A small science-outreach studio runs workshops in schools and sells what it shows there. It wants a little two-wheeled robot that lives on light alone: it sits still while it gathers energy, darts forward, and repeats this for as long as light falls on it. There must be no battery to buy, charge or throw away.

Learners aged ten and up will handle it on desks and smooth floors, indoors or on a dry, sunny day. They must be able to follow every electrical connection by eye. The part of the drive that wears must come off by hand, with no glue or solder undone.

A one-person model-making workshop will build it. There is no money for moulds or press tools, and every unit is assembled by hand. The workshop holds a stock of flat 3 V motors, which must be used. They are 30.5 mm across and 10 mm deep, with a 1.5 mm shaft tip and two M1.6 threads in the face. At 2.5 V they give 2 mN·m stalled, drawing 170 mA, and 0.6 mN·m running.

The studio plans to sell the robot ready built for about €120. It stands in a slot of the studio's carrying tray.

| Target | Value |
|---|---|
| Yearly volume | 50 |
| Length × width × height, at any setting | at most 210 × 50 × 130 mm |
| Mass | at most 100 g |
| Distance in one dart, smooth level floor | at least 50 mm |
| Rest between darts in full sun | at most 5 s |
| Height of the light it can be set to face | 40° to 65° above the horizon |
| Materials and bought parts | at most €30 a unit |

---

**What one dart needs**

The motor is given, so the questions are how much energy to store and how to pass it to the floor. The robot will weigh about 85 g, or 0.83 N. Three loads matter:
- the motor's stall torque
- the robot's own weight
- a child's hand, taken as 2 N sideways at a wheel's rim or at the tail

**Storing the light**

Three 4,700 µF capacitors, emptied from 2.5 to 0.9 V, free ½ × 0.0141 F × (2.5² − 0.9²) = 38 mJ. I estimate 66 mm for that, with oiled bearings.

| Choice | Taken | Rejected, and why |
|---|---|---|
| Store | three electrolytics | Two hold two thirds of the energy, so about 44 mm. A coin supercapacitor of 20 Ω would lose 3.4 V at 170 mA. |
| Drive | one motor, both wheels on one axle | Two motors could steer, but the second adds 20 g, which takes the robot to about 105 g. |
| Reduction | 6:1 belt | Gears need accurate centres in the frame, and moulded ones need tools that we can't pay for. |
| Circuit | leads soldered to each other | A board hides half the connections and needs its own mount. |

A dart uses 0.0141 F × 1.6 V = 23 mC. A 4.5 V, 10 mA cell replaces that in 2.3 s. Its open-circuit voltage, about 6.3 V, is safe for 10 V capacitors.

A flashing LED senses the threshold and trips a two-transistor latch. The switching transistor is rated at 200 mA, against the motor's 170 mA. A trimmer in the latch tunes it. Turned down, it would cut the dart to about 45 mm, 5 mm short of the target, so the workshop turns it fully up and seals its rotor with lacquer. Learners can't tune the latch.

**One plate between two wheels**

A single upright plywood plate carries everything. The 89 mm wheels stand 20.4 mm apart on either side of it, and a small roller trails behind. The plate leans back 11.5° until the roller meets the floor.

The motor passes through the plate. This puts its middle 3.5 mm from the centre plane. Mounted on the plate's far face, it would be 6.5 mm off. With so narrow a track, that matters.

One capacitor lies along the plate's top. The other two hang behind, one to each side of the centre plane.

**From motor to floor**

The pulleys have pitch diameters of 45.6 and 7.6 mm. At 85% efficiency the axle gets 2 × 6 × 0.85 = 10.2 mN·m at stall, and 3.1 running. At a 44.5 mm radius the stall torque pushes with 0.23 N.

The wheels carry about half the weight. At a friction coefficient of 0.5 they grip with at most 0.21 N. A higher ratio would only spin them, and 3:1 would halve the push.

The belt is 1 mm square rubber and stands on its corner in 90° grooves. It is 200 mm long free and stretched 6%, for about 0.3 N a strand. Stall needs 2 / 3.8 = 0.53 N of difference between the strands. Together they hold 0.6 N, but with 144° of wrap the groove then needs a friction coefficient of about 0.8. That grip has yet to be tested on an aged belt; if it slips, a shorter one must go in.

There is no tensioner. A row of eight axle holes suits belts of other lengths.

**A bearing made from two tubes**

Ball bearings would eat into the €30 for little gain. A 2.38 mm stainless tube runs in a brass one of 2.46 mm bore. Belt and weight load it with at most about 0.7 N, so oiled friction is 0.12 × 0.7 N × 1.19 mm = 0.1 mN·m, a thirtieth of the running torque.

The axle bottoms in the pulley on one side and in a flanged hub on the other. The depths of these seats set 0.3 mm of end play without any adjustment.

**The tail**

A folded steel channel straddles the plate's rear edge on a 1.5 mm rod. A tenon of the plate passes through its web, which centres it and stops it swinging. The bought roller turns on a 1 mm pin. Friction there costs only 0.12 × 0.42 N × 0.5/4 = 0.006 N at the floor.

**Aiming the cell**

Two soft copper wires hold the cell and serve as its hinge. They stand off its back so that at least 14 mm of each can bend. The full 45° range strains the 0.6 mm wire by 0.3 × 0.785 / 14 = 1.7%. How many aimings it survives must be found by bending some. A drop of epoxy over each wire keeps the bending off the solder pads.

**Making fifty a year**

| Pieces | Material | Process, and what it asks |
|---|---|---|
| Wheels, spacers, body plate | 3 mm plywood | Laser cut; small holes drilled in a jig, since a laser's cut tapers |
| Bearing tube | brass C260 | Standard tube, turned to length |
| Axle tube | stainless 304 | Standard tube, turned to length, nose tapered |
| Driven pulley, wheel hub, motor pulley's hub | brass C360 | Turned; the pulley's windows are milled, with 3.5 mm corners |
| Motor pulley | acetal | Turned |
| Motor plate, tail arm | 0.6 mm steel DC01, zinc plated | Laser cut; the arm is folded |
| Tail rod; roller pin | stainless 303; 304 | Turned; headed wire |
| Bus wires and rails | brass C260, tinned | 0.8 mm wire, cut or bent |
| Cell wires | copper, tinned | 0.6 mm wire, bent |

Acrylic wheels would add about 2 × 18.7 cm³ × 0.5 g/cm³ = 19 g and break the 100 g limit. The driven pulley is brass because it is glued to wood and steel, and acetal takes glue badly. Its windows save about 12 g. The acetal motor pulley gets a brass hub, which can be glued to the motor's shaft.

Motor, cell, capacitors, trigger parts, roller, belt, screws, clip, cable tie, heat-shrink and the steel pin inside the axle are bought.

**Wiring, building and mending**

Two thin insulated wires run from the trigger down the side away from the belt to the motor's back. The other conductors are bare and in view, apart from short lengths under the cell's epoxy drops and the LED's sleeve.

1. Glue the bearing tube into the plate, and screw on the motor with its plate and pulley.
2. Fit the tail arm and its rod.
3. Glue up the drive wheel with its pulley and axle, and pass it through the bearing.
4. Bond the wheel hub on the far end. Oil the bearing once the epoxy has set, then fit the belt.
5. Glue on the far spacers and wheel.
6. Solder the circuit, turn its trimmer fully up and seal the rotor with lacquer. Tie and bed the first capacitor on the plate, and add the cell last.

The belt comes off over the wheel's rim. Two wheel diameters are 178 mm, less than its 200 mm free length.

**Check against the brief**

No robot leaves the workshop until its trimmer is turned up and sealed.

| Target | Verdict |
|---|---|
| 210 × 50 × 130 mm | Met: about 182 long with the cell at its flattest, 115 high at its steepest, and 41 wide from the cell's corner to the LED's sleeve |
| 100 g | To be tested: 85 g is the working estimate, but with dense plywood the pieces could add up to about 95 g, which leaves little margin |
| 50 mm a dart | To be tested: about 66 mm with the trimmer sealed fully up, which leaves 66 − 50 = 16 mm in hand. With it down the dart would miss, at about 45 mm |
| 5 s rest | To be tested: 2.3 s from charge alone, before what the LED draws |
| Use indoors | Open: whether the cell outruns the LED's draw in room light is still to be measured |
| Light at 40° to 65° | Met: the cell tilts 14° to 55° from level, so it faces light at 76° to 35° |
| Wearing part off by hand | Met: the belt |
| Connections in view, no battery | Met |
| Stock 3 V motor | Met |
| €30, 50 a year | Not costed, so the parts list must be priced before release; served by the stock motor, laser-cut plywood, standard tube, plain bearings and the absence of moulds and a circuit board |

These weak spots remain:
- The track is narrow and the capacitors sit high. I expect it to tip sideways at 8° to 9°. Longer hubs with more spacers would widen it, within the 50 mm.
- At the tail, a 2 N push isn't shown to be safe: the 0.85 mm of wood between the rod's holes must be worked out.
- A 2 N push at a wheel's rim is safe: 19 MPa in the plywood, which crushes near 50, and 73 MPa in the axle, which yields near 205. At 5 N the plywood round the bearing tube sees 6 × 222 / (3.175 × 3²) = 47 MPa, which is more than I trust it with, and the axle sees 183 MPa. That would need a longer seat for the tube.
- The bare leads bend under a firm hand. The circuit must be held steady while the cell is aimed, and while the workshop turns the trimmer. A brace to the plate would cure that.
- Dry bearings shorten the dart to about 44 mm, which misses the target, so they need oil. How often is still to be found.
- There is no switch. Shading the cell stops it.

design.py (build123d, millimetres) builds the pieces and their assembly, and ends with product, the parts list, where each made piece names the folder of its shop programs. Its other words: bodies: what moves as one, the first standing still; joins: how the copies of a body hold; joints: a tree, each at 0 in the pose drawn; flexible: thin and springy; couples: gears, screws, belts and cables; rolls: how it runs on the floor; cables: drawn only; order: each copy with the way it comes from, and how far; show: about six seconds of the product at work; along: threaded on before the wire is fixed; flexes: a piece that bends as the hinge; in_place: wound, tied or threaded where it sits; yearly: how many are made in a year; spec: the ratings, loads, sizes and flows of such a product; drives: what moves each axis; tolerances: datums, sizes and fits that matter, by piece. Part 1 of 2:

FILE: design.py
"""A solar roller with two plywood wheels, a belt drive and a free-formed flashing-LED solar engine."""
from math import asin, atan2, cos, degrees, hypot, radians, sin, sqrt

from build123d import *


def polar(r, angle, centre=(0, 0)):
    return (centre[0] + r * cos(radians(angle)), centre[1] + r * sin(radians(angle)))


def tangent(a, ra, b, rb):
    """Ends of the line that touches circles a and b on the left of the way from a to b."""
    heading = degrees(atan2(b[1] - a[1], b[0] - a[0]))
    normal = heading + 90 - degrees(asin((ra - rb) / hypot(b[0] - a[0], b[1] - a[1])))
    return polar(ra, normal, a), polar(rb, normal, b)


def point(frame, *xyz):
    return (frame * Pos(*xyz)).position


ABOVE, BELOW = (Align.CENTER, Align.CENTER, Align.MIN), (Align.CENTER, Align.CENTER, Align.MAX)

# Wheels. Sizes across the robot count from the middle of the body, plus toward the belt.
PLY = 3
WHEEL_D = 89
WHEEL_GAP = 20.4
WHEEL_HOLE = 2.45
EXTENDER_D = 20
MARK_D, MARK_W, MARK_DEPTH = 20.4, 0.15, 0.3  # ring that shows where the extender is glued
EXTENDER_FACE = WHEEL_GAP / 2 - 2 * PLY

# Hubs. The driven pulley and the wheel hub each centre their extenders and their wheel; lengths count from the extenders' inner face.
HUB_D, HUB_L, SPIGOT_D, SPIGOT_END = 4, 5.2, 2.38, 8  # they suit plywood of 2.7 to 3.3
FLANGE_D, FLANGE_T, GLUE_VENT = 8, 0.6, 1.5
GLUE_PLAY = 0.05
EXTENDER_HOLE = HUB_D + GLUE_PLAY

# Axle and bearing: a 3/32 inch stainless tube runs in a 1/8 inch brass one, with a drop of clock oil
BEARING_D, BEARING_BORE, BEARING_L = 3.175, 2.46, 7.6
AXLE_D, AXLE_BORE, AXLE_L = 2.38, 1.27, 15.7
AXLE_NOSE_D, AXLE_NOSE_L = 2.1, 1
END_FLOAT = 0.3
BEARING_FROM = FLANGE_T - EXTENDER_FACE + END_FLOAT / 2
THRUST_FACE = BEARING_FROM + BEARING_L + END_FLOAT / 2
# The axle bottoms in both hubs, so the depths of its two seats set the end float
PULLEY_SEAT_D, PULLEY_SEAT = 2.4, 3
HUB_SEAT_D, HUB_SEAT = PULLEY_SEAT_D, AXLE_L - PULLEY_SEAT - BEARING_L - END_FLOAT
HUB_PILOT_D, HUB_PILOT_L = 2.25, 0.5
SHRINK_WALL, SHRINK_L, SHRINK_GRIP = 0.3, 1.5, 0.02
SHAFT_D, SHAFT_L, SHAFT_SEAT = 1.2, 17, 4.5

# Body plate, in its own plane: along from the axle toward the tail, and up
NOSE_AT, NOSE_R = -24.5, 11
HUMP_AT, HUMP_R = (57.5, 4.5), 24.7
BODY_TOP, SEAT_FROM = HUMP_AT[1] + HUMP_R, 48  # flat seat for the front capacitor, to both sides of its tie
REAR_EDGE, REAR_TOP, CORNER_R = 92.3, 4.3, 5
AXLE_HOLES, AXLE_HOLE_PITCH, AXLE_HOLE_USED, AXLE_HOLE_D = 8, 5.5, 3, 3.2
OPENING_AT, OPENING_D = (60.8, 9.5), 32.2  # the motor hangs low in it, 0.3 clear at the least
ROD_HOLES, ROD_HOLE_PITCH, ROD_HOLE_USED = 6, 2.3, 3
ROD_AT = (90.5, -4.5)
ROD_HOLE_D, SCREW_PILOT = 1.45, 1.1

MOTOR_AT = (61, 9)
MOTOR_D, MOTOR_L, MOTOR_WALL, MOTOR_EDGE = 30.5, 10, 0.6, 0.7
MOTOR_TIP_D, MOTOR_SHAFT_OUT = 1.5, 5.6
MOTOR_SHAFT_D, MOTOR_SHOULDER = 2, 1.2  # the sheave's hub stops on this step, 0.9 clear of the bush
MOTOR_BOSS_D, MOTOR_BOSS_H = 6, 0.3
MOTOR_SCREW_D, MOTOR_SCREW_L, MOTOR_SCREW_R, MOTOR_SCREW_ANGLES = 1.6, 2.5, 9.5, (125, 255)  # outside the belt's strands
MOTOR_FRONT_WALL, MOTOR_BUSH_L, MOTOR_PLAY = 2, 1.6, 0.06
MAGNET_BORE, MAGNET_L, POLES_AT = 25, 4, -4.8
ARMATURE_D, ARMATURE_L, POLE_SHOE, POLE_W, POLE_GAP = 24, 2.4, 1.5, 3, 3
WINDING_SIZE, WINDING_R = (6, 7, 4.4), 6.2
COMMUTATOR_D, BRUSH_SIZE, BRUSH_POST = 4, (0.2, 8, 0.8), (1.5, 1.5, 2.6)
TERMINALS, TERMINAL_SIZE = ((5, 8), (8.5, 4)), (1.5, 0.4, 1.5)
MOTOR_SCREW_HEAD, MOTOR_SCREW_TIP = (3.2, 1.3), (1.2, 0.2)  # diameter, height
EAR_SCREW_L, EAR_SCREW_HEAD, EAR_SCREW_TIP = 3.5, (2.8, 0.5), (1, 0.4)
SCREW_RECESS = (1.6, 0.35)

# Motor plate, from the motor's axis
PLATE_T, PLATE_D, PLATE_OPENING = 0.6, 29.2, 9.4
EAR_R, EAR_HOLE = 2.4, 1.8
REAR_EAR, LOWER_EAR = (20.7, -2.2), (4.8, -17.5)
FRONT_EAR = (-16, 11.5)
LOWER_EAR_ROOT, FRONT_EAR_ROOT = ((-2.5, -9), 3.7), ((-9, 6.5), 3.7)  # centre, radius
TAB_ANGLE, TAB_W, TAB_L, TAB_END, TAB_R = -26, 6.2, 22, 2, 1.2  # the rear ear ends square, just beyond its screw
PLATE_HOLES = (((2.6, 11.2), 2.4), ((3.6, 6.4), 1.2))  # centre, diameter

# Belt stage, 6 to 1, about as much as the wheels' grip takes: square belt standing on its corner in 90 degree grooves
BELT, BELT_FREE = 1, 200  # stretched 6% as fitted: 0.3 N a strand, which grips to the motor's stall
BELT_HALF = BELT / sqrt(2)
SHEAVE_PITCH, SHEAVE_D, SHEAVE_W, SHEAVE_BORE = 7.6, 8, 2.2, 4
SHEAVE_HUB_D, SHEAVE_HUB_L = SHEAVE_BORE + 0.08, 2.5  # knurled under the sheave
SHEAVE_HUB_BORE = MOTOR_TIP_D + GLUE_PLAY  # seated dry, then bonded from the shaft's tip
BELT_PLANE = PLY / 2 + MOTOR_SHOULDER + SHEAVE_W / 2  # the belt runs 1 clear of the motor plate
PULLEY_PITCH, PULLEY_D, PULLEY_W, PULLEY_RIM_BORE = 45.6, 45.8, 2, 42.4
SPOKES, SPOKE_W, SPOKE_ROOT_D, SPOKE_TIP_D, SPOKE_FILLET = 4, 2.5, 14, 42, 3.5
PULLEY_HUB_D, PULLEY_HUB_L, PULLEY_RECESS_D = 8, 2.5, 5
PULLEY_HUB_HOLE = PULLEY_HUB_D + 0.3
PULLEY_FROM = BELT_PLANE - PULLEY_W / 2
PULLEY_WEB, PULLEY_RECESS = EXTENDER_FACE - PULLEY_FROM, THRUST_FACE - PULLEY_FROM
LEAD_IN, HUB_LEAD_IN, TUBE_LEAD_IN = 0.2, 0.3, 0.15

# Tail
ROLLER_AT = (92.5, -22.5)
TYRE_D, TYRE_W, TYRE_EDGE = 8, 4.4, 0.8
ROLLER_HUB_D, ROLLER_HUB_L, ROLLER_BORE = 4, 4.7, 1.04
PIN_HEAD_D, PIN_HEAD_H = 2.2, 0.3
PIN_D, PIN_L, PIN_HOLE = 1, 6.8, 0.95  # thin, bright and oiled with clock oil, since it bears half the weight
PIN_HOLE_BAND = (0, 0.02)  # drilled in the jig and gauged, since these holes alone hold the pin
ROD_D, ROD_L = 1.5, 10.5
CLIP_D, CLIP_T, CLIP_GROOVE_D, CLIP_GROOVE_W, CLIP_LAND, CLIP_MOUTH = 3, 0.3, 1.2, 0.4, 1, 1  # DIN 6799 size 1.2
ARM_T, ARM_R, ARM_W = 0.6, 0.4, 6.4
ARM_BACK = 94.8
ARM_TOP_R, ARM_FOOT_R, ARM_SHOULDER = 1.6, 2.7, -1.5
WEB_TOP, WEB_BOTTOM = -6.5, -12.2  # from the rod; the cheeks step in where the web's bends end
WEB_HOLE_D, WEB_HOLE_AT = 1, -10.5
LIP_W, LIP_L = 4, 3
# The web lies on a heel of the body, whose tenon passes through it: that centres the arm, and stops it swinging either way. Heights from the rod
HEEL_TOP, TENON_AT, TENON_H, TENON_L = -1.8, -4.2, 2.4, 1.2
MORTISE_W, MORTISE_H, YOKE_W = PLY + 0.3, TENON_H + 0.15, 5
ARM_ROD = (0, ARM_BACK - ROD_AT[0])  # along the arm, and out from the web's back
ARM_PIN = (ROLLER_AT[1] - ROD_AT[1], ARM_BACK - ROLLER_AT[0])

# Capacitors, 16 x 21 radial, and the tie that holds the front one
CAP_D, CAP_L, CAP_PITCH, CAP_LEAD = 16, 21, 7.5, 0.8
CAP_SLEEVE, CAP_WINDOW_D, CAP_EDGE = 0.2, 11.8, 1.2
CRIMP_AT, CRIMP_W, CRIMP_DEPTH = 3.8, 3.4, 0.8
BUNG_L, BUNG_SUNK, BUNG_PAD_D, BUNG_CHANNEL = 3, 0.8, 10.2, 1.2
VENT_W, VENT_DEPTH, VENT_TURN = 0.4, 0.15, 108
FRONT_CAP_END = 68.8  # its lead end, from the axle
TIE_AT, TIE_W, TIE_T = 54, 2.5, 1
TIE_SEAT, TIE_NOTCH_W = 25.6, 3  # roof of the notch in the motor opening
TIE_HEAD, TIE_HEAD_AT, TIE_HEAD_TAPER, TIE_TAIL = (3.2, 5, 3.8), (-6.3, 10.4), 3, (0.8, 2.8, 2)
TIE_TEETH, TIE_TOOTH_PITCH, TIE_TOOTH_GAP = 3, 0.8, (0.4, 0.4, 1.2)

# Trigger
THIN_LEAD, MOTOR_WIRE, CELL_WIRE, CELL_WIRE_R = 0.5, 0.6, 0.6, 0.9
TRIMMER_W, TRIMMER_H, TRIMMER_EDGE, TRIMMER_PIN_L, TRIMMER_Y, TRIMMER_NOD = 7, 4.6, 0.3, 2.5, 0.3, 7
TRIMMER_FOOT, TRIMMER_FOOT_PITCH = (0.8, 0.8, 0.4), 5.7
TRIMMER_ROTOR_D, TRIMMER_ROTOR_H, TRIMMER_ROTOR_AT, TRIMMER_SLOT = 4, 1.1, 3.6, (2.8, 0.6, 0.6)
TENTH = 2.54  # lead pitch of the LED and the trimmer; TO-92 has half of it
LED_D, LED_FLANGE_D, LED_FLANGE_H, LED_L = 5, 5.8, 1, 8.6  # T-1 3/4
LED_MOUTH_D, LED_SLEEVE_BLEND = 3.4, 2
LED_SLEEVE_ROWS = ((LED_FLANGE_D, -0.8), (LED_FLANGE_D, 1.6), (LED_D, 3.4), (LED_D, 7), (LED_MOUTH_D, 9.6), (LED_MOUTH_D, 12))  # bore, height
TO92_D, TO92_L, TO92_FLAT, TO92_Y = 4.8, 4.8, 1.4, 11
RESISTOR_D, RESISTOR_L, RESISTOR_Y = 1.8, 3.4, 1.8  # in series with the trimmer, which raises it from 2.2 to 12 kohm
CELL_W, CELL_L, CELL_BOARD, CELL_DOME = 26, 30, 1, 1.2  # silicon strips in series, potted on a board
STRIPS, STRIP_PITCH, STRIP_SIZE, STRIP_FIRST = 11, 2.3, (22, 1.4, 0.2), 4.6
PAD_SIZE, PAD_PITCH, PAD_AT = (3, 5, 0.1), 20, 17.5
RELIEF_D, RELIEF_H, RELIEF_AT = 4, 1.3, 12.8  # a drop of epoxy over each wire keeps the bending off its pad

# Places. The body leans back until the tail roller meets the floor.
LEAN = degrees(asin((WHEEL_D - TYRE_D) / 2 / hypot(*ROLLER_AT)) + atan2(ROLLER_AT[1], ROLLER_AT[0]))
BODY = Pos(0, 0, WHEEL_D / 2) * Rot(-LEAN, 0, 0)
SIDE = BODY * Plane.YZ.location
MOTOR = SIDE * Pos(*MOTOR_AT, PLY / 2)
ROLLER = SIDE * Pos(*ROLLER_AT, 0)
CAP_AXIS = BODY_TOP + CAP_D / 2
FRONT_CAP = BODY * Pos(0, FRONT_CAP_END, CAP_AXIS) * Rot(-90, 0, 0)
# The circuit is formed by hand. The mast is the pair of rails that rise from the middle capacitor's leads;
# that capacitor and the rear one hang to either side of the centre plane, which keeps the weight near it.
MAST_AT, MAST_LEAN, MAST_TWIST = (2, 91.8, 36.5), 4, 30
MAST = BODY * Pos(MAST_AT) * Rot(MAST_LEAN, 0, 0) * Rot(0, 0, MAST_TWIST)
REAR_CAP = Pos(0, 9.5, 9.7) * Rot(0, 0, -10) * Rot(49, 0, 0)  # this and the places below count from the mast
TRIMMER = Pos(1.9, 0, 24.9) * Rot(0, -36, 0)
LED = Pos(4.5, -7, 23.3) * Rot(0, 0, 41) * Rot(86, 0, 0)
CELL_TILT, CELL_AIM = 47, (-30, 15)  # aimed by bending its two wires, with the mast held steady: 14 to 55 degrees from level
CELL = Pos(-0.2, 7, 27) * Rot(0, 0, -28) * Rot(0, -11, 0) * Rot(CELL_TILT, 0, 0)
NPN_Z, PNP_X, PNP_Z = 1.6, THIN_LEAD + TENTH / 2, -4.6  # behind the trimmer
NPN = TRIMMER * Pos(0, TO92_Y, NPN_Z) * Rot(-90, 0, 0)
PNP = TRIMMER * Pos(PNP_X, TO92_Y, PNP_Z) * Rot(0, 180, 0) * Rot(-90, 0, 0)
RESISTOR_X, RESISTOR_Z = THIN_LEAD - TENTH, -1.6
RESISTOR = TRIMMER * Pos(RESISTOR_X, RESISTOR_Y, RESISTOR_Z) * Rot(-90, 0, 0)


def on_trimmer(*points):
    return [point(TRIMMER, *p) for p in points]


# Formed leads and wires. Each ends across or along the one that it is soldered to. The plus side is the belt side.
# No capacitor lead is longer than 15 (minus) or 19 (plus); two bus wires and two rails, lapped on them, make the frame.
HALF_PITCH = CAP_PITCH / 2
LEAD_ROOT = -BUNG_SUNK / 2
WIRE_R = 1.2
BUS_SPREAD = HALF_PITCH * cos(radians(MAST_TWIST)) + CAP_LEAD
BUS_FROM, FRONT_BEND, FRONT_LAP = 3.5, 1.2, (4, 10)  # behind the front capacitor
PLUS_BUS_AT, MINUS_BUS_AT = (MAST_AT[0] + BUS_SPREAD, -1.6), (MAST_AT[0] - BUS_SPREAD, -2.7)
PLUS_BUS, MINUS_BUS = [(*PLUS_BUS_AT, BUS_FROM), (*PLUS_BUS_AT, 34.5)], [(*MINUS_BUS_AT, BUS_FROM), (*MINUS_BUS_AT, 22.5)]
FRONT_PLUS, FRONT_MINUS = ([(root, 0, LEAD_ROOT), (root, 0, FRONT_BEND), *((x - CAP_LEAD, y, z) for z in FRONT_LAP)]
                           for root, (x, y) in ((HALF_PITCH, PLUS_BUS_AT), (-HALF_PITCH, MINUS_BUS_AT)))
MIDDLE_LEAD_L, RAIL_LAP = 6, (0.8, 7)
MIDDLE_PLUS, MIDDLE_MINUS = ([(x, 0, LEAD_ROOT), (x, 0, MIDDLE_LEAD_L)] for x in (HALF_PITCH, -HALF_PITCH))
PLUS_RAIL_AT, MINUS_RAIL_AT = (polar(CAP_LEAD, 90 - MAST_TWIST, (x, 0)) for x in (HALF_PITCH, -HALF_PITCH))
PLUS_X, MINUS_X = 5.7, -5.3
PLUS_RAIL = [*((*PLUS_RAIL_AT, z) for z in RAIL_LAP), (4.6, 0, 20.5), (PLUS_X, 0, 23), (PLUS_X, 0, 28.4)]
MINUS_RAIL = [*((*MINUS_RAIL_AT, z) for z in RAIL_LAP), (MINUS_X, 0, 16), (MINUS_X, 0, 22)]
REAR_PLUS = [point(REAR_CAP, HALF_PITCH, 0, LEAD_ROOT), point(REAR_CAP, HALF_PITCH, 0, 2), (3.9, 2.6, 20), (PLUS_X, CAP_LEAD, 23.4), (PLUS_X, CAP_LEAD, 25.8)]
REAR_MINUS = [point(REAR_CAP, -HALF_PITCH, 0, LEAD_ROOT), point(REAR_CAP, -HALF_PITCH, 0, 2), (MINUS_X, CAP_LEAD, 16.5), (MINUS_X, CAP_LEAD, 19.2)]
CROSS = (CAP_LEAD + THIN_LEAD) / 2
CATHODE_Z = 21.1
LED_CATHODE = [point(LED, -TENTH / 2, 0, 0), point(LED, -TENTH / 2, 0, -2.8), (1.6, -CROSS, CATHODE_Z), (-1, -CROSS, CATHODE_Z), (-6, -CROSS, 20.5)]
# Leads of the anode, the transistors and the resistor, behind the trimmer and the LED
BUS_X, BUS_Z = 1.6, -1.2
LED_ANODE = [point(LED, TENTH / 2, 0, 0), point(LED, TENTH / 2, 0, -1.6), *on_trimmer((THIN_LEAD, -3.2, -2), (THIN_LEAD, -1.4, -2), (BUS_X, 0, BUS_Z), (BUS_X, 4.5, BUS_Z))]
PNP_EMITTER = [point(PNP, -TENTH / 2, 0, 0), point(PNP, -TENTH / 2, 0, -2.5), (PLUS_X + CROSS, 5.5, 24), (PLUS_X + CROSS, -0.8, 24)]
PNP_BASE = [point(PNP, 0, 0, 0), point(PNP, 0, 0, -3), *on_trimmer((BUS_X, 6, BUS_Z - THIN_LEAD), (BUS_X, 2, BUS_Z - THIN_LEAD))]
PNP_COLLECTOR = [point(PNP, TENTH / 2, 0, 0), point(PNP, TENTH / 2, 0, -2.6)]
NPN_EMITTER = [point(NPN, -TENTH / 2, 0, 0), point(NPN, -TENTH / 2, 0, -1.2), (-0.1, 6.5, CATHODE_Z + THIN_LEAD), (-0.1, -1.4, CATHODE_Z + THIN_LEAD)]
NPN_BASE = on_trimmer((0, TO92_Y, NPN_Z), (0, 9.3, NPN_Z), (0, 9.3, PNP_Z - 0.8))
NPN_COLLECTOR = on_trimmer((TENTH / 2, TO92_Y, NPN_Z), (TENTH / 2, 7.3, NPN_Z), (RESISTOR_X + THIN_LEAD, 7.3, -0.6), (RESISTOR_X + THIN_LEAD, 7.3, -3.2))
RESISTOR_LEAD_L = 2.6
# Beads of solder at the foot and the head of each rail; the other joints have none drawn
SOLDER_D, PLUS_FOOT, MINUS_FOOT = 2.4, (4, 0.1, 2.4), (-3.8, 0.3, 3.4)
HEAD_SOLDER_D, PLUS_HEAD, MINUS_HEAD = 2, (5.9, 0, 27), (-5.4, -0.2, 20.5)
# Soft tinned copper wires from the rails to the pads on the cell's back. They stand off it, so that aiming bends 14 mm or more of each.
LAP = (CAP_LEAD + CELL_WIRE) / 2
UNDER_CELL = -PAD_SIZE[2] - CELL_WIRE / 2
STAND_OFF, AIM_AT = -1.1, 2
BEHIND_CELL = ((-1.2, STAND_OFF), (8, STAND_OFF), (10.2, UNDER_CELL), (19.5, UNDER_CELL))  # up the cell, and out of its back
PLUS_WIRE = [(PLUS_X + LAP, 0, 24.6), (PLUS_X + LAP, 0, 27.4), *(point(CELL, PAD_PITCH / 2, *p) for p in BEHIND_CELL)]
MINUS_WIRE = [(MINUS_X - LAP, 0, 17.5), (MINUS_X - LAP, 0, 20.5), (-7.8, 3.5, 22), *(point(CELL, -PAD_PITCH / 2, *p) for p in BEHIND_CELL)]

AXLE_HOLE_PLACES = [((k - AXLE_HOLE_USED) * AXLE_HOLE_PITCH, 0) for k in range(AXLE_HOLES)]
ROD_HOLE_PLACES = [(ROD_AT[0], ROD_AT[1] + (ROD_HOLE_USED - k) * ROD_HOLE_PITCH) for k in range(ROD_HOLES)]
EARS = (REAR_EAR, LOWER_EAR, FRONT_EAR)
PILOT_PLACES = [(MOTOR_AT[0] + x, MOTOR_AT[1] + y) for x, y in EARS]
MOTOR_SCREWS = [polar(MOTOR_SCREW_R, a) for a in MOTOR_SCREW_ANGLES]
ROD_FROM = -ARM_W / 2 - CLIP_GROOVE_W - CLIP_LAND


def linked_circles(a, ra, b, rb):
    """Two circles and the tangents between them."""
    with BuildSketch() as outline:
        Polygon(*tangent(b, rb, a, ra)[::-1], *tangent(a, ra, b, rb)[::-1], align=None)
        with Locations(a):
            Circle(ra)
        with Locations(b):
            Circle(rb)
    return outline.sketch


def ring(outside, bore, length):
    with BuildPart() as part:
        with BuildSketch():
            Circle(outside / 2)
            Circle(bore / 2, mode=Mode.SUBTRACT)
        extrude(amount=length)
    return part.part


def bush(outside, bore, length, edge=LEAD_IN):
    with BuildPart() as part:
        add(ring(outside, bore, length))
        chamfer(part.edges().filter_by(GeomType.CIRCLE).sort_by(SortBy.RADIUS)[-2:], edge)
    return part.part


def groove(pitch, outside, middle):
    """Corners (radius, height) of a 90 degree belt groove, from below."""
    root = pitch / 2 - BELT_HALF
    rim = outside / 2 - root
    return [(outside / 2, middle - rim), (root, middle), (outside / 2, middle + rim)]


def make_wheel():
    with BuildPart() as wheel:
        add(ring(WHEEL_D, WHEEL_HOLE, PLY))
        with Locations((0, 0, PLY - MARK_DEPTH)):
            add(ring(MARK_D + MARK_W, MARK_D - MARK_W, MARK_DEPTH), mode=Mode.SUBTRACT)
    return wheel.part


def make_extender():
    return ring(EXTENDER_D, EXTENDER_HOLE, PLY)


def make_pulley_extender():
    return ring(EXTENDER_D, PULLEY_HUB_HOLE, PLY)


def make_body_plate():
    nose, heel = (NOSE_AT, 0), ARM_BACK - ARM_T
    seat, crest, corner = (SEAT_FROM, BODY_TOP), (HUMP_AT[0], BODY_TOP), (REAR_EDGE, REAR_TOP)
    on_nose = tangent(nose, NOSE_R, seat, 0)[0]
    hump_rear = tangent(HUMP_AT, HUMP_R, corner, 0)[0]
    with BuildPart() as plate:
        with BuildSketch() as outline:
            with BuildLine():
                Polyline(hump_rear, corner, (REAR_EDGE, -NOSE_R), (NOSE_AT, -NOSE_R))
                ThreePointArc((NOSE_AT, -NOSE_R), (NOSE_AT - NOSE_R, 0), on_nose)
                Polyline(on_nose, seat, crest)
                RadiusArc(crest, hump_rear, HUMP_R)
            make_face()
            fillet([outline.vertices().sort_by_distance((*p, 0))[0] for p in (seat, corner)], CORNER_R)
            with Locations((REAR_EDGE, -NOSE_R)):  # heel and tenon for the tail arm
                Rectangle(heel - REAR_EDGE, NOSE_R + ROD_AT[1] + HEEL_TOP, align=Align.MIN)
            with Locations((heel, ROD_AT[1] + TENON_AT)):
                Rectangle(TENON_L, TENON_H, align=(Align.MIN, Align.CENTER))
            chamfer(outline.vertices().group_by(Axis.X)[-1], HUB_LEAD_IN)
            with Locations(OPENING_AT):
                Circle(OPENING_D / 2, mode=Mode.SUBTRACT)
            with Locations((TIE_AT, TIE_SEAT)):  # notch for the cable tie
                Rectangle(TIE_NOTCH_W, 4 * TIE_T, align=(Align.CENTER, Align.MAX), mode=Mode.SUBTRACT)
        extrude(amount=PLY)
        with Locations(*AXLE_HOLE_PLACES):  # a choice of holes suits belts of other lengths
            Hole(AXLE_HOLE_D / 2)
        with Locations(*ROD_HOLE_PLACES):
            Hole(ROD_HOLE_D / 2)
        with Locations(*PILOT_PLACES):
            Hole(SCREW_PILOT / 2)
    return plate.part


def make_bearing_tube():
    return bush(BEARING_D, BEARING_BORE, BEARING_L, TUBE_LEAD_IN)


def make_bearing_sleeve():
    return ring(BEARING_D + 2 * SHRINK_WALL, BEARING_D - SHRINK_GRIP, SHRINK_L)


def make_axle_tube():
    """The tapered nose, at z = 0, leads through the bearing and into the wheel hub."""
    with BuildPart() as tube:
        with BuildSketch(Plane.XZ) as profile:
            Polygon((AXLE_BORE / 2, 0), (AXLE_NOSE_D / 2, 0), (AXLE_D / 2, AXLE_NOSE_L), (AXLE_D / 2, AXLE_L), (AXLE_BORE / 2, AXLE_L), align=None)
            chamfer(profile.vertices().group_by(Axis.Y)[-1].sort_by(Axis.X)[-1], TUBE_LEAD_IN)
        revolve(axis=Axis.Z)
    return tube.part


def make_pulley_shaft():
    with BuildPart() as shaft:
        Cylinder(SHAFT_D / 2, SHAFT_L, align=BELOW)
        chamfer(shaft.edges().filter_by(GeomType.CIRCLE), LEAD_IN)
    return shaft.part


def stepped_hub(*steps):
    """Steps of (diameter, end) up from z = 0, each with a lead-in."""
    with BuildPart() as hub:
        for d, end in steps:
            Cylinder(d / 2, end, align=ABOVE)
            chamfer(hub.edges().filter_by(GeomType.CIRCLE).sort_by(Axis.Z)[-1], HUB_LEAD_IN)
    return hub.part


PULLEY_STEPS = ((PULLEY_HUB_D, PULLEY_WEB + PULLEY_HUB_L), (HUB_D, PULLEY_WEB + HUB_L), (SPIGOT_D, PULLEY_WEB + SPIGOT_END))
WHEEL_HUB_STEPS = ((HUB_D, FLANGE_T + HUB_L), (SPIGOT_D, FLANGE_T + SPIGOT_END))


def pulley_windows():
    with BuildSketch() as windows:
        Circle(SPOKE_TIP_D / 2)
        Circle(SPOKE_ROOT_D / 2, mode=Mode.SUBTRACT)
        with PolarLocations(PULLEY_D / 4, SPOKES):
            Rectangle(PULLEY_D / 2, SPOKE_W, mode=Mode.SUBTRACT)
        fillet(windows.vertices(), SPOKE_FILLET)
    return windows.sketch


def make_driven_pulley():
    """Spoked rim; the recess takes the end of the bearing tube, and its floor is the thrust face."""
    with BuildPart() as pulley:
        with BuildSketch(Plane.XZ):
            Polygon((0, 0), (PULLEY_D / 2, 0), *groove(PULLEY_PITCH, PULLEY_D, PULLEY_W / 2), (PULLEY_D / 2, PULLEY_W),
                    (PULLEY_RIM_BORE / 2, PULLEY_W), (PULLEY_RIM_BORE / 2, PULLEY_WEB), (0, PULLEY_WEB), align=None)
        revolve(axis=Axis.Z)
        extrude(pulley_windows(), PULLEY_W, dir=(0, 0, 1), mode=Mode.SUBTRACT)
        add(stepped_hub(*PULLEY_STEPS))
        for d, depth in ((PULLEY_RECESS_D, 0), (PULLEY_SEAT_D, PULLEY_SEAT), (SHAFT_D + GLUE_PLAY, SHAFT_SEAT)):
            Cylinder(d / 2, PULLEY_RECESS + depth, align=ABOVE, mode=Mode.SUBTRACT)
    return pulley.part


def make_wheel_hub():
    """Slid onto the axle as far as its floor, and bonded. The flange is the thrust face, and keeps the wheel's glue from the bearing;
    air and spare epoxy leave the seat by the small hole."""
    with BuildPart() as hub:
        Cylinder(FLANGE_D / 2, FLANGE_T, align=ABOVE)
        add(stepped_hub(*WHEEL_HUB_STEPS))
        for d, depth in ((HUB_SEAT_D, HUB_SEAT - HUB_PILOT_L), (HUB_PILOT_D, HUB_SEAT), (GLUE_VENT, FLANGE_T + SPIGOT_END)):
            Cylinder(d / 2, depth, align=ABOVE, mode=Mode.SUBTRACT)
        chamfer(hub.edges().group_by(Axis.Z)[0].sort_by(SortBy.RADIUS)[0], TUBE_LEAD_IN)
    return hub.part


def make_motor_sheave():
    with BuildPart() as sheave:
        with BuildSketch(Plane.XZ):
            Polygon((SHEAVE_BORE / 2, 0), (SHEAVE_D / 2, 0), *groove(SHEAVE_PITCH, SHEAVE_D, SHEAVE_W / 2), (SHEAVE_D / 2, SHEAVE_W), (SHEAVE_BORE / 2, SHEAVE_W), align=None)
        revolve(axis=Axis.Z)
    return sheave.part


def make_sheave_hub():
    return bush(SHEAVE_HUB_D, SHEAVE_HUB_BORE, SHEAVE_HUB_L)


def make_belt():
    axle, motor = (0, 0), MOTOR_AT
    top, bottom = tangent(axle, PULLEY_PITCH / 2, motor, SHEAVE_PITCH / 2), tangent(motor, SHEAVE_PITCH / 2, axle, PULLEY_PITCH / 2)
    with BuildPart() as belt:
        with BuildLine() as path:
            Line(*top)
            ThreePointArc(top[1], polar(SHEAVE_PITCH / 2, 0, motor), bottom[0])
            Line(*bottom)
            ThreePointArc(bottom[1], polar(PULLEY_PITCH / 2, 180), top[0])
        with BuildSketch(Plane(top[0], x_dir=(0, 0, 1), z_dir=Vector(top[1]) - Vector(top[0]))):
            Rectangle(BELT, BELT, rotation=45)
        sweep(path=path.wire())
    return belt.part


def make_motor_case():
    """Drawn can with its ring magnet, two bushes, brushes and terminals; the face is at z = 0."""
    with BuildPart() as case:
        Cylinder(MOTOR_D / 2, MOTOR_L, align=BELOW)
        fillet(case.edges().filter_by(GeomType.CIRCLE), MOTOR_EDGE)
        with Locations((0, 0, -MOTOR_FRONT_WALL)):
            Cylinder(MOTOR_D / 2 - MOTOR_WALL, MOTOR_L - MOTOR_FRONT_WALL - MOTOR_WALL, align=BELOW, mode=Mode.SUBTRACT)
        with Locations((0, 0, POLES_AT - MAGNET_L / 2)):
            add(ring(MOTOR_D - MOTOR_WALL, MAGNET_BORE, MAGNET_L))
        Cylinder(MOTOR_BOSS_D / 2, MOTOR_BOSS_H, align=ABOVE)
        with Locations((0, 0, -MOTOR_L)):
            Cylinder(MOTOR_BOSS_D / 2, MOTOR_BUSH_L, align=ABOVE)
            Cylinder(MOTOR_BOSS_D / 2, MOTOR_WALL, align=BELOW)
            with Locations(*TERMINALS):
                Box(*TERMINAL_SIZE, align=BELOW)
            with PolarLocations((COMMUTATOR_D + BRUSH_SIZE[0] + MOTOR_PLAY) / 2, 2):
                with Locations((0, BRUSH_SIZE[1] - 1)):
                    Box(*BRUSH_POST, align=ABOVE)
                    with Locations((0, 0, BRUSH_POST[2])):
                        Box(*BRUSH_SIZE, align=(Align.CENTER, Align.MAX, Align.MAX))
        with Locations((0, 0, MOTOR_BOSS_H)):
            Cylinder((MOTOR_SHAFT_D + MOTOR_PLAY) / 2, MOTOR_L + MOTOR_BOSS_H, align=BELOW, mode=Mode.SUBTRACT)
        for centre, d in (PLATE_HOLES[1], *((p, MOTOR_SCREW_D) for p in MOTOR_SCREWS)):
            with Locations(centre):
                Cylinder(d / 2, MOTOR_FRONT_WALL, align=BELOW, mode=Mode.SUBTRACT)
    return case.part


def make_motor_rotor():
    """Shaft, three wound poles and commutator."""
    with BuildPart() as rotor:
        with Locations((0, 0, MOTOR_SHAFT_OUT)):
            Cylinder(MOTOR_TIP_D / 2, MOTOR_SHAFT_OUT, align=BELOW)
        chamfer(rotor.edges().sort_by(Axis.Z)[-1], LEAD_IN)
        with Locations((0, 0, MOTOR_SHOULDER)):
            Cylinder(MOTOR_SHAFT_D / 2, MOTOR_SHOULDER + MOTOR_L - END_FLOAT / 2, align=BELOW)
        with Locations((0, 0, -MOTOR_FRONT_WALL - END_FLOAT / 2)):
            Cylinder(COMMUTATOR_D / 2, MOTOR_L - MOTOR_FRONT_WALL - MOTOR_BUSH_L - END_FLOAT, align=BELOW)
        with BuildSketch(Plane.XY.offset(POLES_AT)):
            Circle(ARMATURE_D / 2)
            Circle(ARMATURE_D / 2 - POLE_SHOE, mode=Mode.SUBTRACT)
            with PolarLocations(ARMATURE_D / 2, 3, 60):
                Rectangle(3 * POLE_SHOE, POLE_GAP, mode=Mode.SUBTRACT)
            with PolarLocations(ARMATURE_D / 4, 3):
                Rectangle(ARMATURE_D / 2 - POLE_SHOE, POLE_W)
        extrude(amount=ARMATURE_L / 2, both=True)
        with Locations((0, 0, POLES_AT)):
            with PolarLocations(WINDING_R, 3):
                Box(*WINDING_SIZE)
    return rotor.part


def make_motor_plate():
    """The sector between the two rear ears is open."""
    tab_root, tab_end = (polar(along, TAB_ANGLE, REAR_EAR) for along in (TAB_W - TAB_L, TAB_END))
    with BuildPart() as plate:
        with BuildSketch():
            Circle(PLATE_D / 2)
            Polygon((0, 0), LOWER_EAR_ROOT[0], LOWER_EAR, (PLATE_D, -PLATE_D), REAR_EAR, tab_root, align=None, mode=Mode.SUBTRACT)
            with Locations(Location(tab_end, TAB_ANGLE)):
                RectangleRounded(TAB_L, TAB_W, TAB_R, align=(Align.MAX, Align.CENTER))
            for ear, root in ((LOWER_EAR, LOWER_EAR_ROOT), (FRONT_EAR, FRONT_EAR_ROOT)):
                add(linked_circles(ear, EAR_R, *root))
            Circle(PLATE_OPENING / 2, mode=Mode.SUBTRACT)
            with Locations(*EARS, *MOTOR_SCREWS):
                Circle(EAR_HOLE / 2, mode=Mode.SUBTRACT)
            for centre, d in PLATE_HOLES:
                with Locations(centre):
                    Circle(d / 2, mode=Mode.SUBTRACT)
        extrude(amount=PLATE_T)
    return plate.part


def pan_screw(length, head, tip):
    """Cross-recessed pan head on a 1.6 shank."""
    (head_d, head_h), (tip_d, tip_l) = head, tip
    with BuildPart() as screw:
        with BuildSketch(Plane.XZ) as profile:
            Polygon((0, -length), (tip_d / 2, -length), (MOTOR_SCREW_D / 2, tip_l - length), (MOTOR_SCREW_D / 2, 0), (head_d / 2, 0), (head_d / 2, head_h), (0, head_h), align=None)
            fillet(profile.vertices().group_by(Axis.Y)[-1].sort_by(Axis.X)[-1], head_h / 2)
        revolve(axis=Axis.Z)
        with Locations((0, 0, head_h)):
            for turn in (0, 90):
                Box(*SCREW_RECESS, 0.6 * head_h, rotation=(0, 0, turn), align=BELOW, mode=Mode.SUBTRACT)
    return screw.part


def make_ear_screw():
    return pan_screw(EAR_SCREW_L, EAR_SCREW_HEAD, EAR_SCREW_TIP)


def make_motor_screw():
    return pan_screw(MOTOR_SCREW_L, MOTOR_SCREW_HEAD, MOTOR_SCREW_TIP)


def arm_cheek():
    """One cheek of the tail arm beyond its bend: x along the arm from the rod, y out from the web's back."""
    bend = ARM_T + ARM_R
    front = tangent(ARM_PIN, ARM_FOOT_R, ARM_ROD, ARM_TOP_R)
    shoulder = tangent(ARM_ROD, ARM_TOP_R, (ARM_SHOULDER, bend), 0)
    with BuildSketch() as cheek:
        Polygon(*front[::-1], ARM_PIN, (ARM_PIN[0], bend), *shoulder[::-1], align=None)
        with Locations(ARM_ROD):
            Circle(ARM_TOP_R)
        with Locations(ARM_PIN):
            Circle(ARM_FOOT_R)
    return cheek.sketch


def channel(half_width, legs):
    """Section of the arm's sheet folded up at both sides; legs are the heights of its two edges."""
    height = 2 * ARM_W
    with BuildSketch() as section:
        for inset, mode in ((0, Mode.ADD), (ARM_T, Mode.SUBTRACT)):
            with Locations((0, inset)):
                RectangleRounded(2 * (half_width - inset), height, ARM_R + ARM_T - inset, align=(Align.CENTER, Align.MIN), mode=mode)
        for side, leg in zip((Align.MAX, Align.MIN), legs):
            with Locations((0, leg)):
                Rectangle(2 * half_width, height, align=(side, Align.MIN), mode=Mode.SUBTRACT)
    return section.sketch


def arm_yoke():
    """The web above its bends, with the mortise for the body's tenon."""
    with BuildSketch() as yoke:
        with Locations((0, HEEL_TOP)):
            Rectangle(ARM_W - 2 * (ARM_T + ARM_R), HEEL_TOP - WEB_TOP, align=(Align.CENTER, Align.MAX))
            Rectangle(YOKE_W, HEEL_TOP - WEB_TOP - ARM_T, align=(Align.CENTER, Align.MAX))
        with Locations((0, TENON_AT)):
            Rectangle(MORTISE_W, MORTISE_H, mode=Mode.SUBTRACT)
    return yoke.sketch


def make_tail_arm():
    """Folded channel: the web lies on z = 0, y runs up to the rod."""
    bend = ARM_T + ARM_R
    with BuildPart() as arm:
        with BuildSketch(Plane.XZ.offset(-WEB_TOP)):
            add(channel(ARM_W / 2, (bend, bend)))
        extrude(amount=WEB_TOP - WEB_BOTTOM)
        with BuildSketch(Plane.YZ.offset(-ARM_W / 2), Plane.YZ.offset(ARM_W / 2 - ARM_T)):
            add(arm_cheek())
        extrude(amount=ARM_T, dir=(1, 0, 0))
        with BuildSketch(Plane.YZ.offset(-LIP_W / 2)):  # lip over the roller
            with Locations(((WEB_TOP + WEB_BOTTOM) / 2, 0)):
                add(channel((WEB_TOP - WEB_BOTTOM) / 2 + bend, (LIP_L, 0)))
        extrude(amount=LIP_W, dir=(1, 0, 0))
        extrude(arm_yoke(), ARM_T, dir=(0, 0, 1))
        with Locations((0, WEB_HOLE_AT)):
            Hole(WEB_HOLE_D / 2)
        for centre, d in ((ARM_ROD, ROD_D + GLUE_PLAY), (ARM_PIN, PIN_HOLE)):
            with Locations(Plane.YZ * Pos(*centre)):
                Hole(d / 2)
    return arm.part


def make_tail_rod():
    with BuildPart() as rod:
        Cylinder(ROD_D / 2, ROD_L, align=ABOVE)
        chamfer(rod.edges().filter_by(GeomType.CIRCLE), LEAD_IN)
        with Locations((0, 0, CLIP_LAND)):
            add(ring(2 * ROD_D, CLIP_GROOVE_D, CLIP_GROOVE_W), mode=Mode.SUBTRACT)
    return rod.part


def make_rod_clip():
    with BuildPart() as clip:
        add(ring(CLIP_D, CLIP_GROOVE_D, CLIP_T))
        with BuildSketch():
            half = [(0, CLIP_MOUTH / 2), (CLIP_MOUTH / 2, CLIP_MOUTH / 2), (CLIP_D / 2, CLIP_MOUTH)]
            Polygon(*[(x, -y) for x, y in half], *half[::-1], align=None)
        extrude(amount=CLIP_T, mode=Mode.SUBTRACT)
    return clip.part


def make_roller_pin():
    """Headed wire, pressed through both cheeks as far as its head."""
    with BuildPart() as pin:
        Cylinder(PIN_D / 2, PIN_L, align=BELOW)
        chamfer(pin.edges().sort_by(Axis.Z)[0], LEAD_IN)
        Cylinder(PIN_HEAD_D / 2, PIN_HEAD_H, align=ABOVE)
    return pin.part


def make_roller_hub():
    return bush(ROLLER_HUB_D, ROLLER_BORE, ROLLER_HUB_L, TUBE_LEAD_IN)


def make_roller_tyre():
    with BuildPart() as tyre:
        add(ring(TYRE_D, ROLLER_HUB_D, TYRE_W))
        fillet(tyre.edges().filter_by(GeomType.CIRCLE).sort_by(SortBy.RADIUS)[-2:], TYRE_EDGE)
    return tyre.part


def capacitor_form(inset):
    """The can with its crimp groove; the lead end is at z = 0."""
    r = CAP_D / 2 - inset
    with BuildPart() as form:
        with BuildSketch(Plane.XZ) as profile:
            with BuildLine():
                FilletPolyline((0, inset - CAP_L), (r, inset - CAP_L), (r, -CRIMP_AT - CRIMP_W / 2), (r - CRIMP_DEPTH, -CRIMP_AT), (r, CRIMP_W / 2 - CRIMP_AT), (r, -inset), (0, -inset), radius=CAP_EDGE - inset)
                Line((0, -inset), (0, inset - CAP_L))
            make_face()
        revolve(axis=Axis.Z)
    return form.part


def make_capacitor_can():
    with BuildPart() as can:
        add(capacitor_form(CAP_SLEEVE))
        Cylinder(CAP_WINDOW_D / 2, 2 * BUNG_L, mode=Mode.SUBTRACT)
        with BuildSketch(Plane.XY.offset(CAP_SLEEVE - CAP_L)):  # vent
            with PolarLocations(CAP_WINDOW_D / 4, 3, -VENT_TURN):
                Rectangle(CAP_WINDOW_D / 2, VENT_W)
        extrude(amount=VENT_DEPTH, mode=Mode.SUBTRACT)
    return can.part


def make_capacitor_sleeve():
    with BuildPart() as sleeve:
        add(capacitor_form(0))
        add(capacitor_form(CAP_SLEEVE), mode=Mode.SUBTRACT)
        Hole(CAP_WINDOW_D / 2)
    return sleeve.part


def make_capacitor_bung():
    with BuildPart() as bung:
        with BuildSketch(Plane.XY.offset(-BUNG_L)):
            Circle(CAP_WINDOW_D / 2)
        extrude(amount=BUNG_L - BUNG_SUNK)
        with BuildSketch(Plane.XY.offset(-BUNG_SUNK)):  # a raised pad round each lead
            Circle(BUNG_PAD_D / 2)
            Rectangle(BUNG_CHANNEL, CAP_WINDOW_D, mode=Mode.SUBTRACT)
        extrude(amount=BUNG_SUNK + LEAD_ROOT)
    return bung.part


def make_cable_tie():
    """Drawn shut round the front capacitor, which lies along z, and the top of the body."""
    corners = [(side * PLY / 2, TIE_SEAT - CAP_AXIS) for side in (-1, 1)]
    with BuildSketch() as held:
        Circle(CAP_D / 2)
        Polygon(*tangent((0, 0), CAP_D / 2, corners[1], 0)[::-1], *tangent(corners[0], 0, (0, 0), CAP_D / 2)[::-1], align=None)
    with BuildPart() as tie:
        with BuildSketch():
            add(held.sketch)
            offset(amount=TIE_T)
        extrude(amount=TIE_W / 2, both=True)
        with BuildSketch(Plane.XZ.offset(-TIE_HEAD_AT[1])):
            with Locations((TIE_HEAD_AT[0], 0)):
                Rectangle(TIE_HEAD[0], TIE_HEAD[2])
        extrude(amount=TIE_HEAD[1], taper=-TIE_HEAD_TAPER)
        with Locations(TIE_HEAD_AT):
            Box(*TIE_TAIL, align=(Align.CENTER, Align.MIN, Align.CENTER))
            with Locations((TIE_TAIL[0] / 2, TIE_TAIL[1] / 2)):  # ratchet teeth on the cut tail
                with GridLocations(0, TIE_TOOTH_PITCH, 1, TIE_TEETH):
                    Box(*TIE_TOOTH_GAP, mode=Mode.SUBTRACT)
        extrude(held.sketch, TIE_HEAD[2], both=True, mode=Mode.SUBTRACT)
    return tie.part


def make_lead(points, d, radius=None):
    """Round wire through the points, bent at each."""
    with BuildPart() as lead:
        with BuildLine() as path:
            FilletPolyline(*points, radius=radius or 1.2 * d) if len(points) > 2 else Line(*points)
        with BuildSketch(Plane(points[0], z_dir=Vector(points[1]) - Vector(points[0]))):
            Circle(d / 2)
        sweep(path=path.wire())
    return lead.part


def make_plus_bus():
    return make_lead(PLUS_BUS, CAP_LEAD)


def make_minus_bus():
    return make_lead(MINUS_BUS, CAP_LEAD)


def make_plus_rail():
    return make_lead(PLUS_RAIL, CAP_LEAD, WIRE_R)


def make_minus_rail():
    return make_lead(MINUS_RAIL, CAP_LEAD, WIRE_R)


def make_plus_cell_wire():
    return make_lead(PLUS_WIRE, CELL_WIRE, CELL_WIRE_R)


def make_minus_cell_wire():
    return make_lead(MINUS_WIRE, CELL_WIRE, CELL_WIRE_R)


def solder_bead(centre, size, *wires):
    """A bead round wires of (points, diameter, bend radius)."""
    with BuildPart() as bead:
        with Locations(centre):
            Sphere(size / 2)
        for points, d, radius in wires:
            add(make_lead(points, d + GLUE_PLAY, radius), mode=Mode.SUBTRACT)
    return bead.part


def foot_bead(centre, lead, rail, bus):
    across = [point(MAST.inverse() * FRONT_CAP, *p) for p in bus]
    return solder_bead(centre, SOLDER_D, *((points, CAP_LEAD, WIRE_R) for points in (lead, rail, across)))


def make_plus_solder():
    return foot_bead(PLUS_FOOT, MIDDLE_PLUS, PLUS_RAIL, PLUS_BUS)


def make_minus_solder():
    return foot_bead(MINUS_FOOT, MIDDLE_MINUS, MINUS_RAIL, MINUS_BUS)


def make_plus_head_solder():
    return solder_bead(PLUS_HEAD, HEAD_SOLDER_D, (PLUS_RAIL, CAP_LEAD, WIRE_R), (PLUS_WIRE, CELL_WIRE, CELL_WIRE_R))


def make_minus_head_solder():
    return solder_bead(MINUS_HEAD, HEAD_SOLDER_D, (MINUS_RAIL, CAP_LEAD, WIRE_R), (MINUS_WIRE, CELL_WIRE, CELL_WIRE_R), (LED_CATHODE, THIN_LEAD, None))


def make_transistor():
    """TO-92; the leads leave at z = 0, the flat faces -y."""
    with BuildPart() as case:
        with BuildSketch():
            Circle(TO92_D / 2)
            with Locations((0, -TO92_FLAT)):
                Rectangle(TO92_D, TO92_D, align=(Align.CENTER, Align.MAX), mode=Mode.SUBTRACT)
        extrude(amount=TO92_L)
    return case.part


def make_resistor():
    with BuildPart() as body:
        Cylinder(RESISTOR_D / 2, RESISTOR_L, align=ABOVE)
        fillet(body.edges().filter_by(GeomType.CIRCLE), RESISTOR_D / 4)
    return body.part


def make_trimmer():
    with BuildPart() as case:
        Box(TRIMMER_W, TRIMMER_W, TRIMMER_H, align=ABOVE)
        fillet(case.edges().filter_by(Axis.Z), TRIMMER_EDGE)
        with GridLocations(TRIMMER_FOOT_PITCH, TRIMMER_FOOT_PITCH, 2, 2):
            Box(*TRIMMER_FOOT, align=BELOW)
        with Locations((0, 0, TRIMMER_ROTOR_AT)):
            Cylinder(TRIMMER_ROTOR_D / 2, TRIMMER_ROTOR_H, align=ABOVE, mode=Mode.SUBTRACT)
    return case.part


def make_trimmer_rotor():
    with BuildPart() as rotor:
        Cylinder(TRIMMER_ROTOR_D / 2, TRIMMER_ROTOR_H, align=ABOVE)
        with Locations((0, 0, TRIMMER_ROTOR_H)):
            for turn in (0, 90):
                Box(*TRIMMER_SLOT, rotation=(0, 0, turn), align=BELOW, mode=Mode.SUBTRACT)
    return rotor.part


def make_led():
    with BuildPart() as led:
        Cylinder(LED_FLANGE_D / 2, LED_FLANGE_H, align=ABOVE)
        Cylinder(LED_D / 2, LED_L - LED_D / 2, align=ABOVE)
        with Locations((0, 0, LED_L - LED_D / 2)):
            Sphere(LED_D / 2)
    return led.part


def make_led_sleeve():
    """Heat-shrink that follows flange, barrel and dome, and keeps the light off the flasher chip."""
    inside = [((d - SHRINK_GRIP) / 2, z) for d, z in LED_SLEEVE_ROWS]
    outside = [(r + SHRINK_WALL, z) for r, z in inside]
    with BuildPart() as sleeve:
        with BuildSketch(Plane.XZ):
            with BuildLine():
                FilletPolyline(*inside, radius=LED_SLEEVE_BLEND)
                FilletPolyline(*outside, radius=LED_SLEEVE_BLEND)
                Line(inside[0], outside[0])
                Line(inside[-1], outside[-1])
            make_face()
        revolve(axis=Axis.Z)
    return sleeve.part


STRIP_PLACES = [(0, STRIP_FIRST + k * STRIP_PITCH, CELL_BOARD + CELL_DOME - STRIP_SIZE[2]) for k in range(STRIPS)]


def make_solar_cell():
    """Board and epoxy dome; the middle of the lower edge of its back is the origin."""
    with BuildPart() as cell:
        Box(CELL_W, CELL_L, CELL_BOARD + CELL_DOME, align=(Align.CENTER, Align.MIN, Align.MIN))
        fillet(cell.edges().group_by(Axis.Z)[-1], CELL_DOME)
        with Locations(*STRIP_PLACES):
            add(make_cell_strip(), mode=Mode.SUBTRACT)
    return cell.part

def make_cell_strip():
    with BuildPart() as strip:
        Box(*STRIP_SIZE, align=ABOVE)
    return strip.part


def make_cell_pad():
    with BuildPart() as pad:
        Box(*PAD_SIZE, align=BELOW)
    return pad.part


def make_wire_relief():
    with BuildPart() as drop:
        Cylinder(RELIEF_D / 2, RELIEF_H, align=BELOW)
        fillet(drop.edges().sort_by(Axis.Z)[0], RELIEF_H - PAD_SIZE[2])
        with Locations((0, 0, UNDER_CELL)):
            Cylinder((CELL_WIRE + GLUE_PLAY) / 2, 2 * RELIEF_D, rotation=(90, 0, 0), mode=Mode.SUBTRACT)
    return drop.part


if __name__ == "__main__":
    wheel, extender, sleeve = make_wheel(), make_extender(), make_bearing_sleeve()
    can, cap_sleeve, bung = make_capacitor_can(), make_capacitor_sleeve(), make_capacitor_bung()
    ear_screw, motor_screw, transistor, strip, pad = make_ear_screw(), make_motor_screw(), make_transistor(), make_cell_strip(), make_cell_pad()
    relief = make_wire_relief()
    trimmer_pin = make_lead([(0, 0, 0), (0, 0, -TRIMMER_PIN_L)], THIN_LEAD)
    resistor_lead = make_lead([(0, 0, 0), (0, 0, RESISTOR_LEAD_L)], THIN_LEAD)
    caps = (FRONT_CAP, MAST, MAST * REAR_CAP)
    trimmer = MAST * TRIMMER * Pos(0, TRIMMER_Y, 0) * Rot(TRIMMER_NOD, 0, 0)
    assembly = Compound(children=[
        SIDE * Pos(0, 0, -PLY / 2) * make_body_plate(),  # Body plate-1
        SIDE * Pos(0, 0, BEARING_FROM) * make_bearing_tube(),  # Bearing tube-1
        *[SIDE * Pos(0, 0, z) * sleeve for z in (PLY / 2, -PLY / 2 - SHRINK_L)],  # Bearing sleeve
        *[SIDE * Rot(turn, 0, 0) * Pos(0, 0, -WHEEL_GAP / 2 - PLY) * wheel for turn in (180, 0)],  # Wheel
        *[SIDE * Pos(0, 0, z) * extender for z in (EXTENDER_FACE + PLY, -EXTENDER_FACE - PLY, -WHEEL_GAP / 2)],  # Extender
        SIDE * Pos(0, 0, EXTENDER_FACE) * make_pulley_extender(),  # Pulley extender-1
        SIDE * Pos(0, 0, PULLEY_FROM) * make_driven_pulley(),  # Driven pulley-1
        SIDE * Pos(0, 0, THRUST_FACE + SHAFT_SEAT) * make_pulley_shaft(),  # Pulley shaft-1
        SIDE * Pos(0, 0, THRUST_FACE + PULLEY_SEAT - AXLE_L) * make_axle_tube(),  # Axle tube-1
        SIDE * Pos(0, 0, FLANGE_T - EXTENDER_FACE) * Rot(180, 0, 0) * make_wheel_hub(),  # Wheel hub-1
        SIDE * Pos(0, 0, BELT_PLANE) * make_belt(),  # Belt-1
        MOTOR * make_motor_case(),  # Motor case-1
        MOTOR * make_motor_rotor(),  # Motor rotor-1
        MOTOR * make_motor_plate(),  # Motor plate-1
        *[MOTOR * Pos(*p, PLATE_T) * motor_screw for p in MOTOR_SCREWS],  # Motor screw
        *[MOTOR * Pos(*p, PLATE_T) * ear_screw for p in EARS],  # Ear screw
        MOTOR * Pos(0, 0, MOTOR_SHOULDER) * make_sheave_hub(),  # Sheave hub-1
        MOTOR * Pos(0, 0, MOTOR_SHOULDER) * make_motor_sheave(),  # Motor sheave-1
        BODY * Pos(0, ARM_BACK, ROD_AT[1]) * Rot(90, 0, 0) * make_tail_arm(),  # Tail arm-1
        SIDE * Pos(*ROD_AT, ROD_FROM) * make_tail_rod(),  # Tail rod-1
        SIDE * Pos(*ROD_AT, -ARM_W / 2 - CLIP_T) * Rot(0, 0, 90) * make_rod_clip(),  # Rod clip-1
        ROLLER * Pos(0, 0, ARM_W / 2) * make_roller_pin(),  # Roller pin-1
        ROLLER * Pos(0, 0, -ROLLER_HUB_L / 2) * make_roller_hub(),  # Roller hub-1
        ROLLER * Pos(0, 0, -TYRE_W / 2) * make_roller_tyre(),  # Roller tyre-1
        *[place * can for place in caps],  # Capacitor can
        *[place * cap_sleeve for place in caps],  # Capacitor sleeve
        *[place * bung for place in caps],  # Capacitor bung
        FRONT_CAP * make_lead(FRONT_PLUS, CAP_LEAD),  # Front plus lead-1
        FRONT_CAP * make_lead(FRONT_MINUS, CAP_LEAD),  # Front minus lead-1
        MAST * make_lead(MIDDLE_PLUS, CAP_LEAD),  # Plus rail lead-1
        MAST * make_lead(MIDDLE_MINUS, CAP_LEAD),  # Minus rail lead-1
        MAST * make_lead(REAR_PLUS, CAP_LEAD),  # Rear plus lead-1
        MAST * make_lead(REAR_MINUS, CAP_LEAD),  # Rear minus lead-1
        FRONT_CAP * make_plus_bus(),  # Plus bus-1
        FRONT_CAP * make_minus_bus(),  # Minus bus-1
        MAST * make_plus_rail(),  # Plus rail-1
        MAST * make_minus_rail(),  # Minus rail-1
        MAST * make_plus_solder(),  # Plus solder-1
        MAST * make_minus_solder(),  # Minus solder-1
        MAST * make_plus_head_solder(),  # Plus head solder-1
        MAST * make_minus_head_solder(),  # Minus head solder-1
        BODY * Pos(0, TIE_AT, CAP_AXIS) * Rot(90, 0, 0) * make_cable_tie(),  # Cable tie-1
        MAST * LED * make_led(),  # Flashing LED-1
        MAST * make_lead(LED_ANODE, THIN_LEAD),  # LED anode lead-1
        MAST * make_lead(LED_CATHODE, THIN_LEAD),  # LED cathode lead-1
        MAST * LED * make_led_sleeve(),  # LED sleeve-1
        trimmer * make_trimmer(),  # Trimmer-1
        trimmer * Pos(0, 0, TRIMMER_ROTOR_AT) * make_trimmer_rotor(),  # Trimmer rotor-1
        *[trimmer * Pos(*p) * trimmer_pin for p in ((0, -TENTH), (-TENTH, 0), (0, TENTH))],  # Trimmer pin
        MAST * RESISTOR * make_resistor(),  # Resistor-1
        *[MAST * RESISTOR * Pos(0, 0, z) * resistor_lead for z in (-RESISTOR_LEAD_L, RESISTOR_L)],  # Resistor lead
        MAST * PNP * transistor,  # PNP transistor-1
        MAST * make_lead(PNP_EMITTER, THIN_LEAD),  # PNP emitter lead-1
        MAST * make_lead(PNP_BASE, THIN_LEAD),  # PNP base lead-1
        MAST * make_lead(PNP_COLLECTOR, THIN_LEAD),  # PNP collector lead-1
        MAST * NPN * transistor,  # NPN transistor-1
        MAST * make_lead(NPN_EMITTER, THIN_LEAD),  # NPN emitter lead-1
        MAST * make_lead(NPN_BASE, THIN_LEAD),  # NPN base lead-1
        MAST * make_lead(NPN_COLLECTOR, THIN_LEAD),  # NPN collector lead-1
        MAST * make_plus_cell_wire(),  # Plus cell wire-1
        MAST * make_minus_cell_wire(),  # Minus cell wire-1
        MAST * CELL * make_solar_cell(),  # Solar cell-1
        *[MAST * CELL * Pos(p) * strip for p in STRIP_PLACES],  # Cell strip
        *[MAST * CELL * Pos(side * PAD_PITCH / 2, PAD_AT) * pad for side in (1, -1)],  # Cell pad
        *[MAST * CELL * Pos(side * PAD_PITCH / 2, RELIEF_AT) * relief for side in (1, -1)],  # Wire relief
    ])


def way(frame, *xyz):
    return point(frame, *xyz) - frame.position


def put(what, way_in=None, travel=20):
    step = {"put": [what] if isinstance(what, str) else what}
    return {**step, "from": way_in, "travel": travel} if way_in else step


def capacitor(number, leads):
    return [f"Capacitor {part}-{number}" for part in ("can", "sleeve", "bung")] + [f"{name} lead-1" for name in leads]


def transistor_parts(kind):
    return [f"{kind} transistor-1"] + [f"{kind} {name} lead-1" for name in ("emitter", "base", "collector")]


def motor_wire(finish, on_mast, on_body, terminal):
    end = point(MOTOR, *terminal, -MOTOR_L - TERMINAL_SIZE[2])
    points = [point(MAST, *p) for p in on_mast] + [point(BODY, *p) for p in on_body] + [end]
    ways = [(points[min(k + 1, len(points) - 1)] - points[max(k - 1, 0)]).normalized() for k in range(len(points))]
    return {"d": MOTOR_WIRE, "finish": finish, "through": [["frame", p, w] for p, w in zip(points, ways)]}


NEAR, FAR, UP = (1, 0, 0), (-1, 0, 0), (0, 0, 1)
BEHIND = way(MAST, 0, 1, 0)
CELL_PARTS = ["Solar cell-1", "Cell pad-1", "Cell pad-2", *[f"Cell strip-{k + 1}" for k in range(STRIPS)]]
RELIEFS = ["Wire relief-1", "Wire relief-2"]
RATIO = PULLEY_PITCH / SHEAVE_PITCH
MOTOR_RUNNING, MOTOR_STALL, MOTOR_RPM, BELT_EFFICIENCY = 0.0006, 0.002, 2000, 0.85  # N m, at the 2.5 V of a burst
BURST = 85  # degrees of the wheels, 66 mm, on a smooth floor with the bearings oiled and the trimmer turned up
CAPACITOR = "radial electrolytic capacitor 4700 uF 10 V, 16 x 21"
MOTOR_UNIT = "flat brushed cassette motor 3 V 0.15 W, 30.5 x 10, oil-filled bushes, stepped shaft"
ROLLER_UNIT = "microcassette pinch roller 8 x 4.4, oil-filled hub for a 1 mm pin"
LED_UNIT = "red flashing LED 3 V, 5 mm"
TRIMMER_UNIT = "cermet trimmer 10 kohm, 7 mm square"
RESISTOR_UNIT = "film resistor 2.2 kohm 0.125 W"
PNP_UNIT, NPN_UNIT = "PNP transistor 2N3906 TO-92", "NPN transistor 2N3904 TO-92"
CELL_UNIT = "solar cell 4.5 V 10 mA, 26 x 30"


def lead_of(unit, material="copper"):
    return {"bought": unit, "material": material, "finish": "tin"}


def made(folder, material, finish):
    return {"folder": folder, "material": material, "finish": finish}


product = {
    "name": "Solar-powered two-wheeled BEAM robot",
    "yearly": 50,
    "pieces": {
        "Body plate": made("body_plate", "plywood", "beech"),
        "Wheel": made("wheel", "plywood", "beech"),
        "Extender": made("extender", "plywood", "beech"),
        "Pulley extender": made("pulley_extender", "plywood", "beech"),
        "Bearing tube": made("bearing_tube", "brass C260", "brass"),
        "Axle tube": made("axle_tube", "stainless steel 304", "stainless steel"),
        "Wheel hub": made("wheel_hub", "brass C360", "brass"),
        "Driven pulley": made("driven_pulley", "brass C360", "brass"),
        "Sheave hub": made("sheave_hub", "brass C360", "brass"),
        "Motor sheave": made("motor_sheave", "acetal (POM)", "dark grey plastic"),
        "Motor plate": made("motor_plate", "steel DC01", "zinc steel"),
        "Tail arm": made("tail_arm", "steel DC01", "zinc steel"),
        "Tail rod": made("tail_rod", "stainless steel 303", "stainless steel"),
        "Roller pin": made("roller_pin", "stainless steel 304", "stainless steel"),
        "Plus bus": made("plus_bus", "brass C260", "tin"),
        "Minus bus": made("minus_bus", "brass C260", "tin"),
        "Plus rail": made("plus_rail", "brass C260", "tin"),
        "Minus rail": made("minus_rail", "brass C260", "tin"),
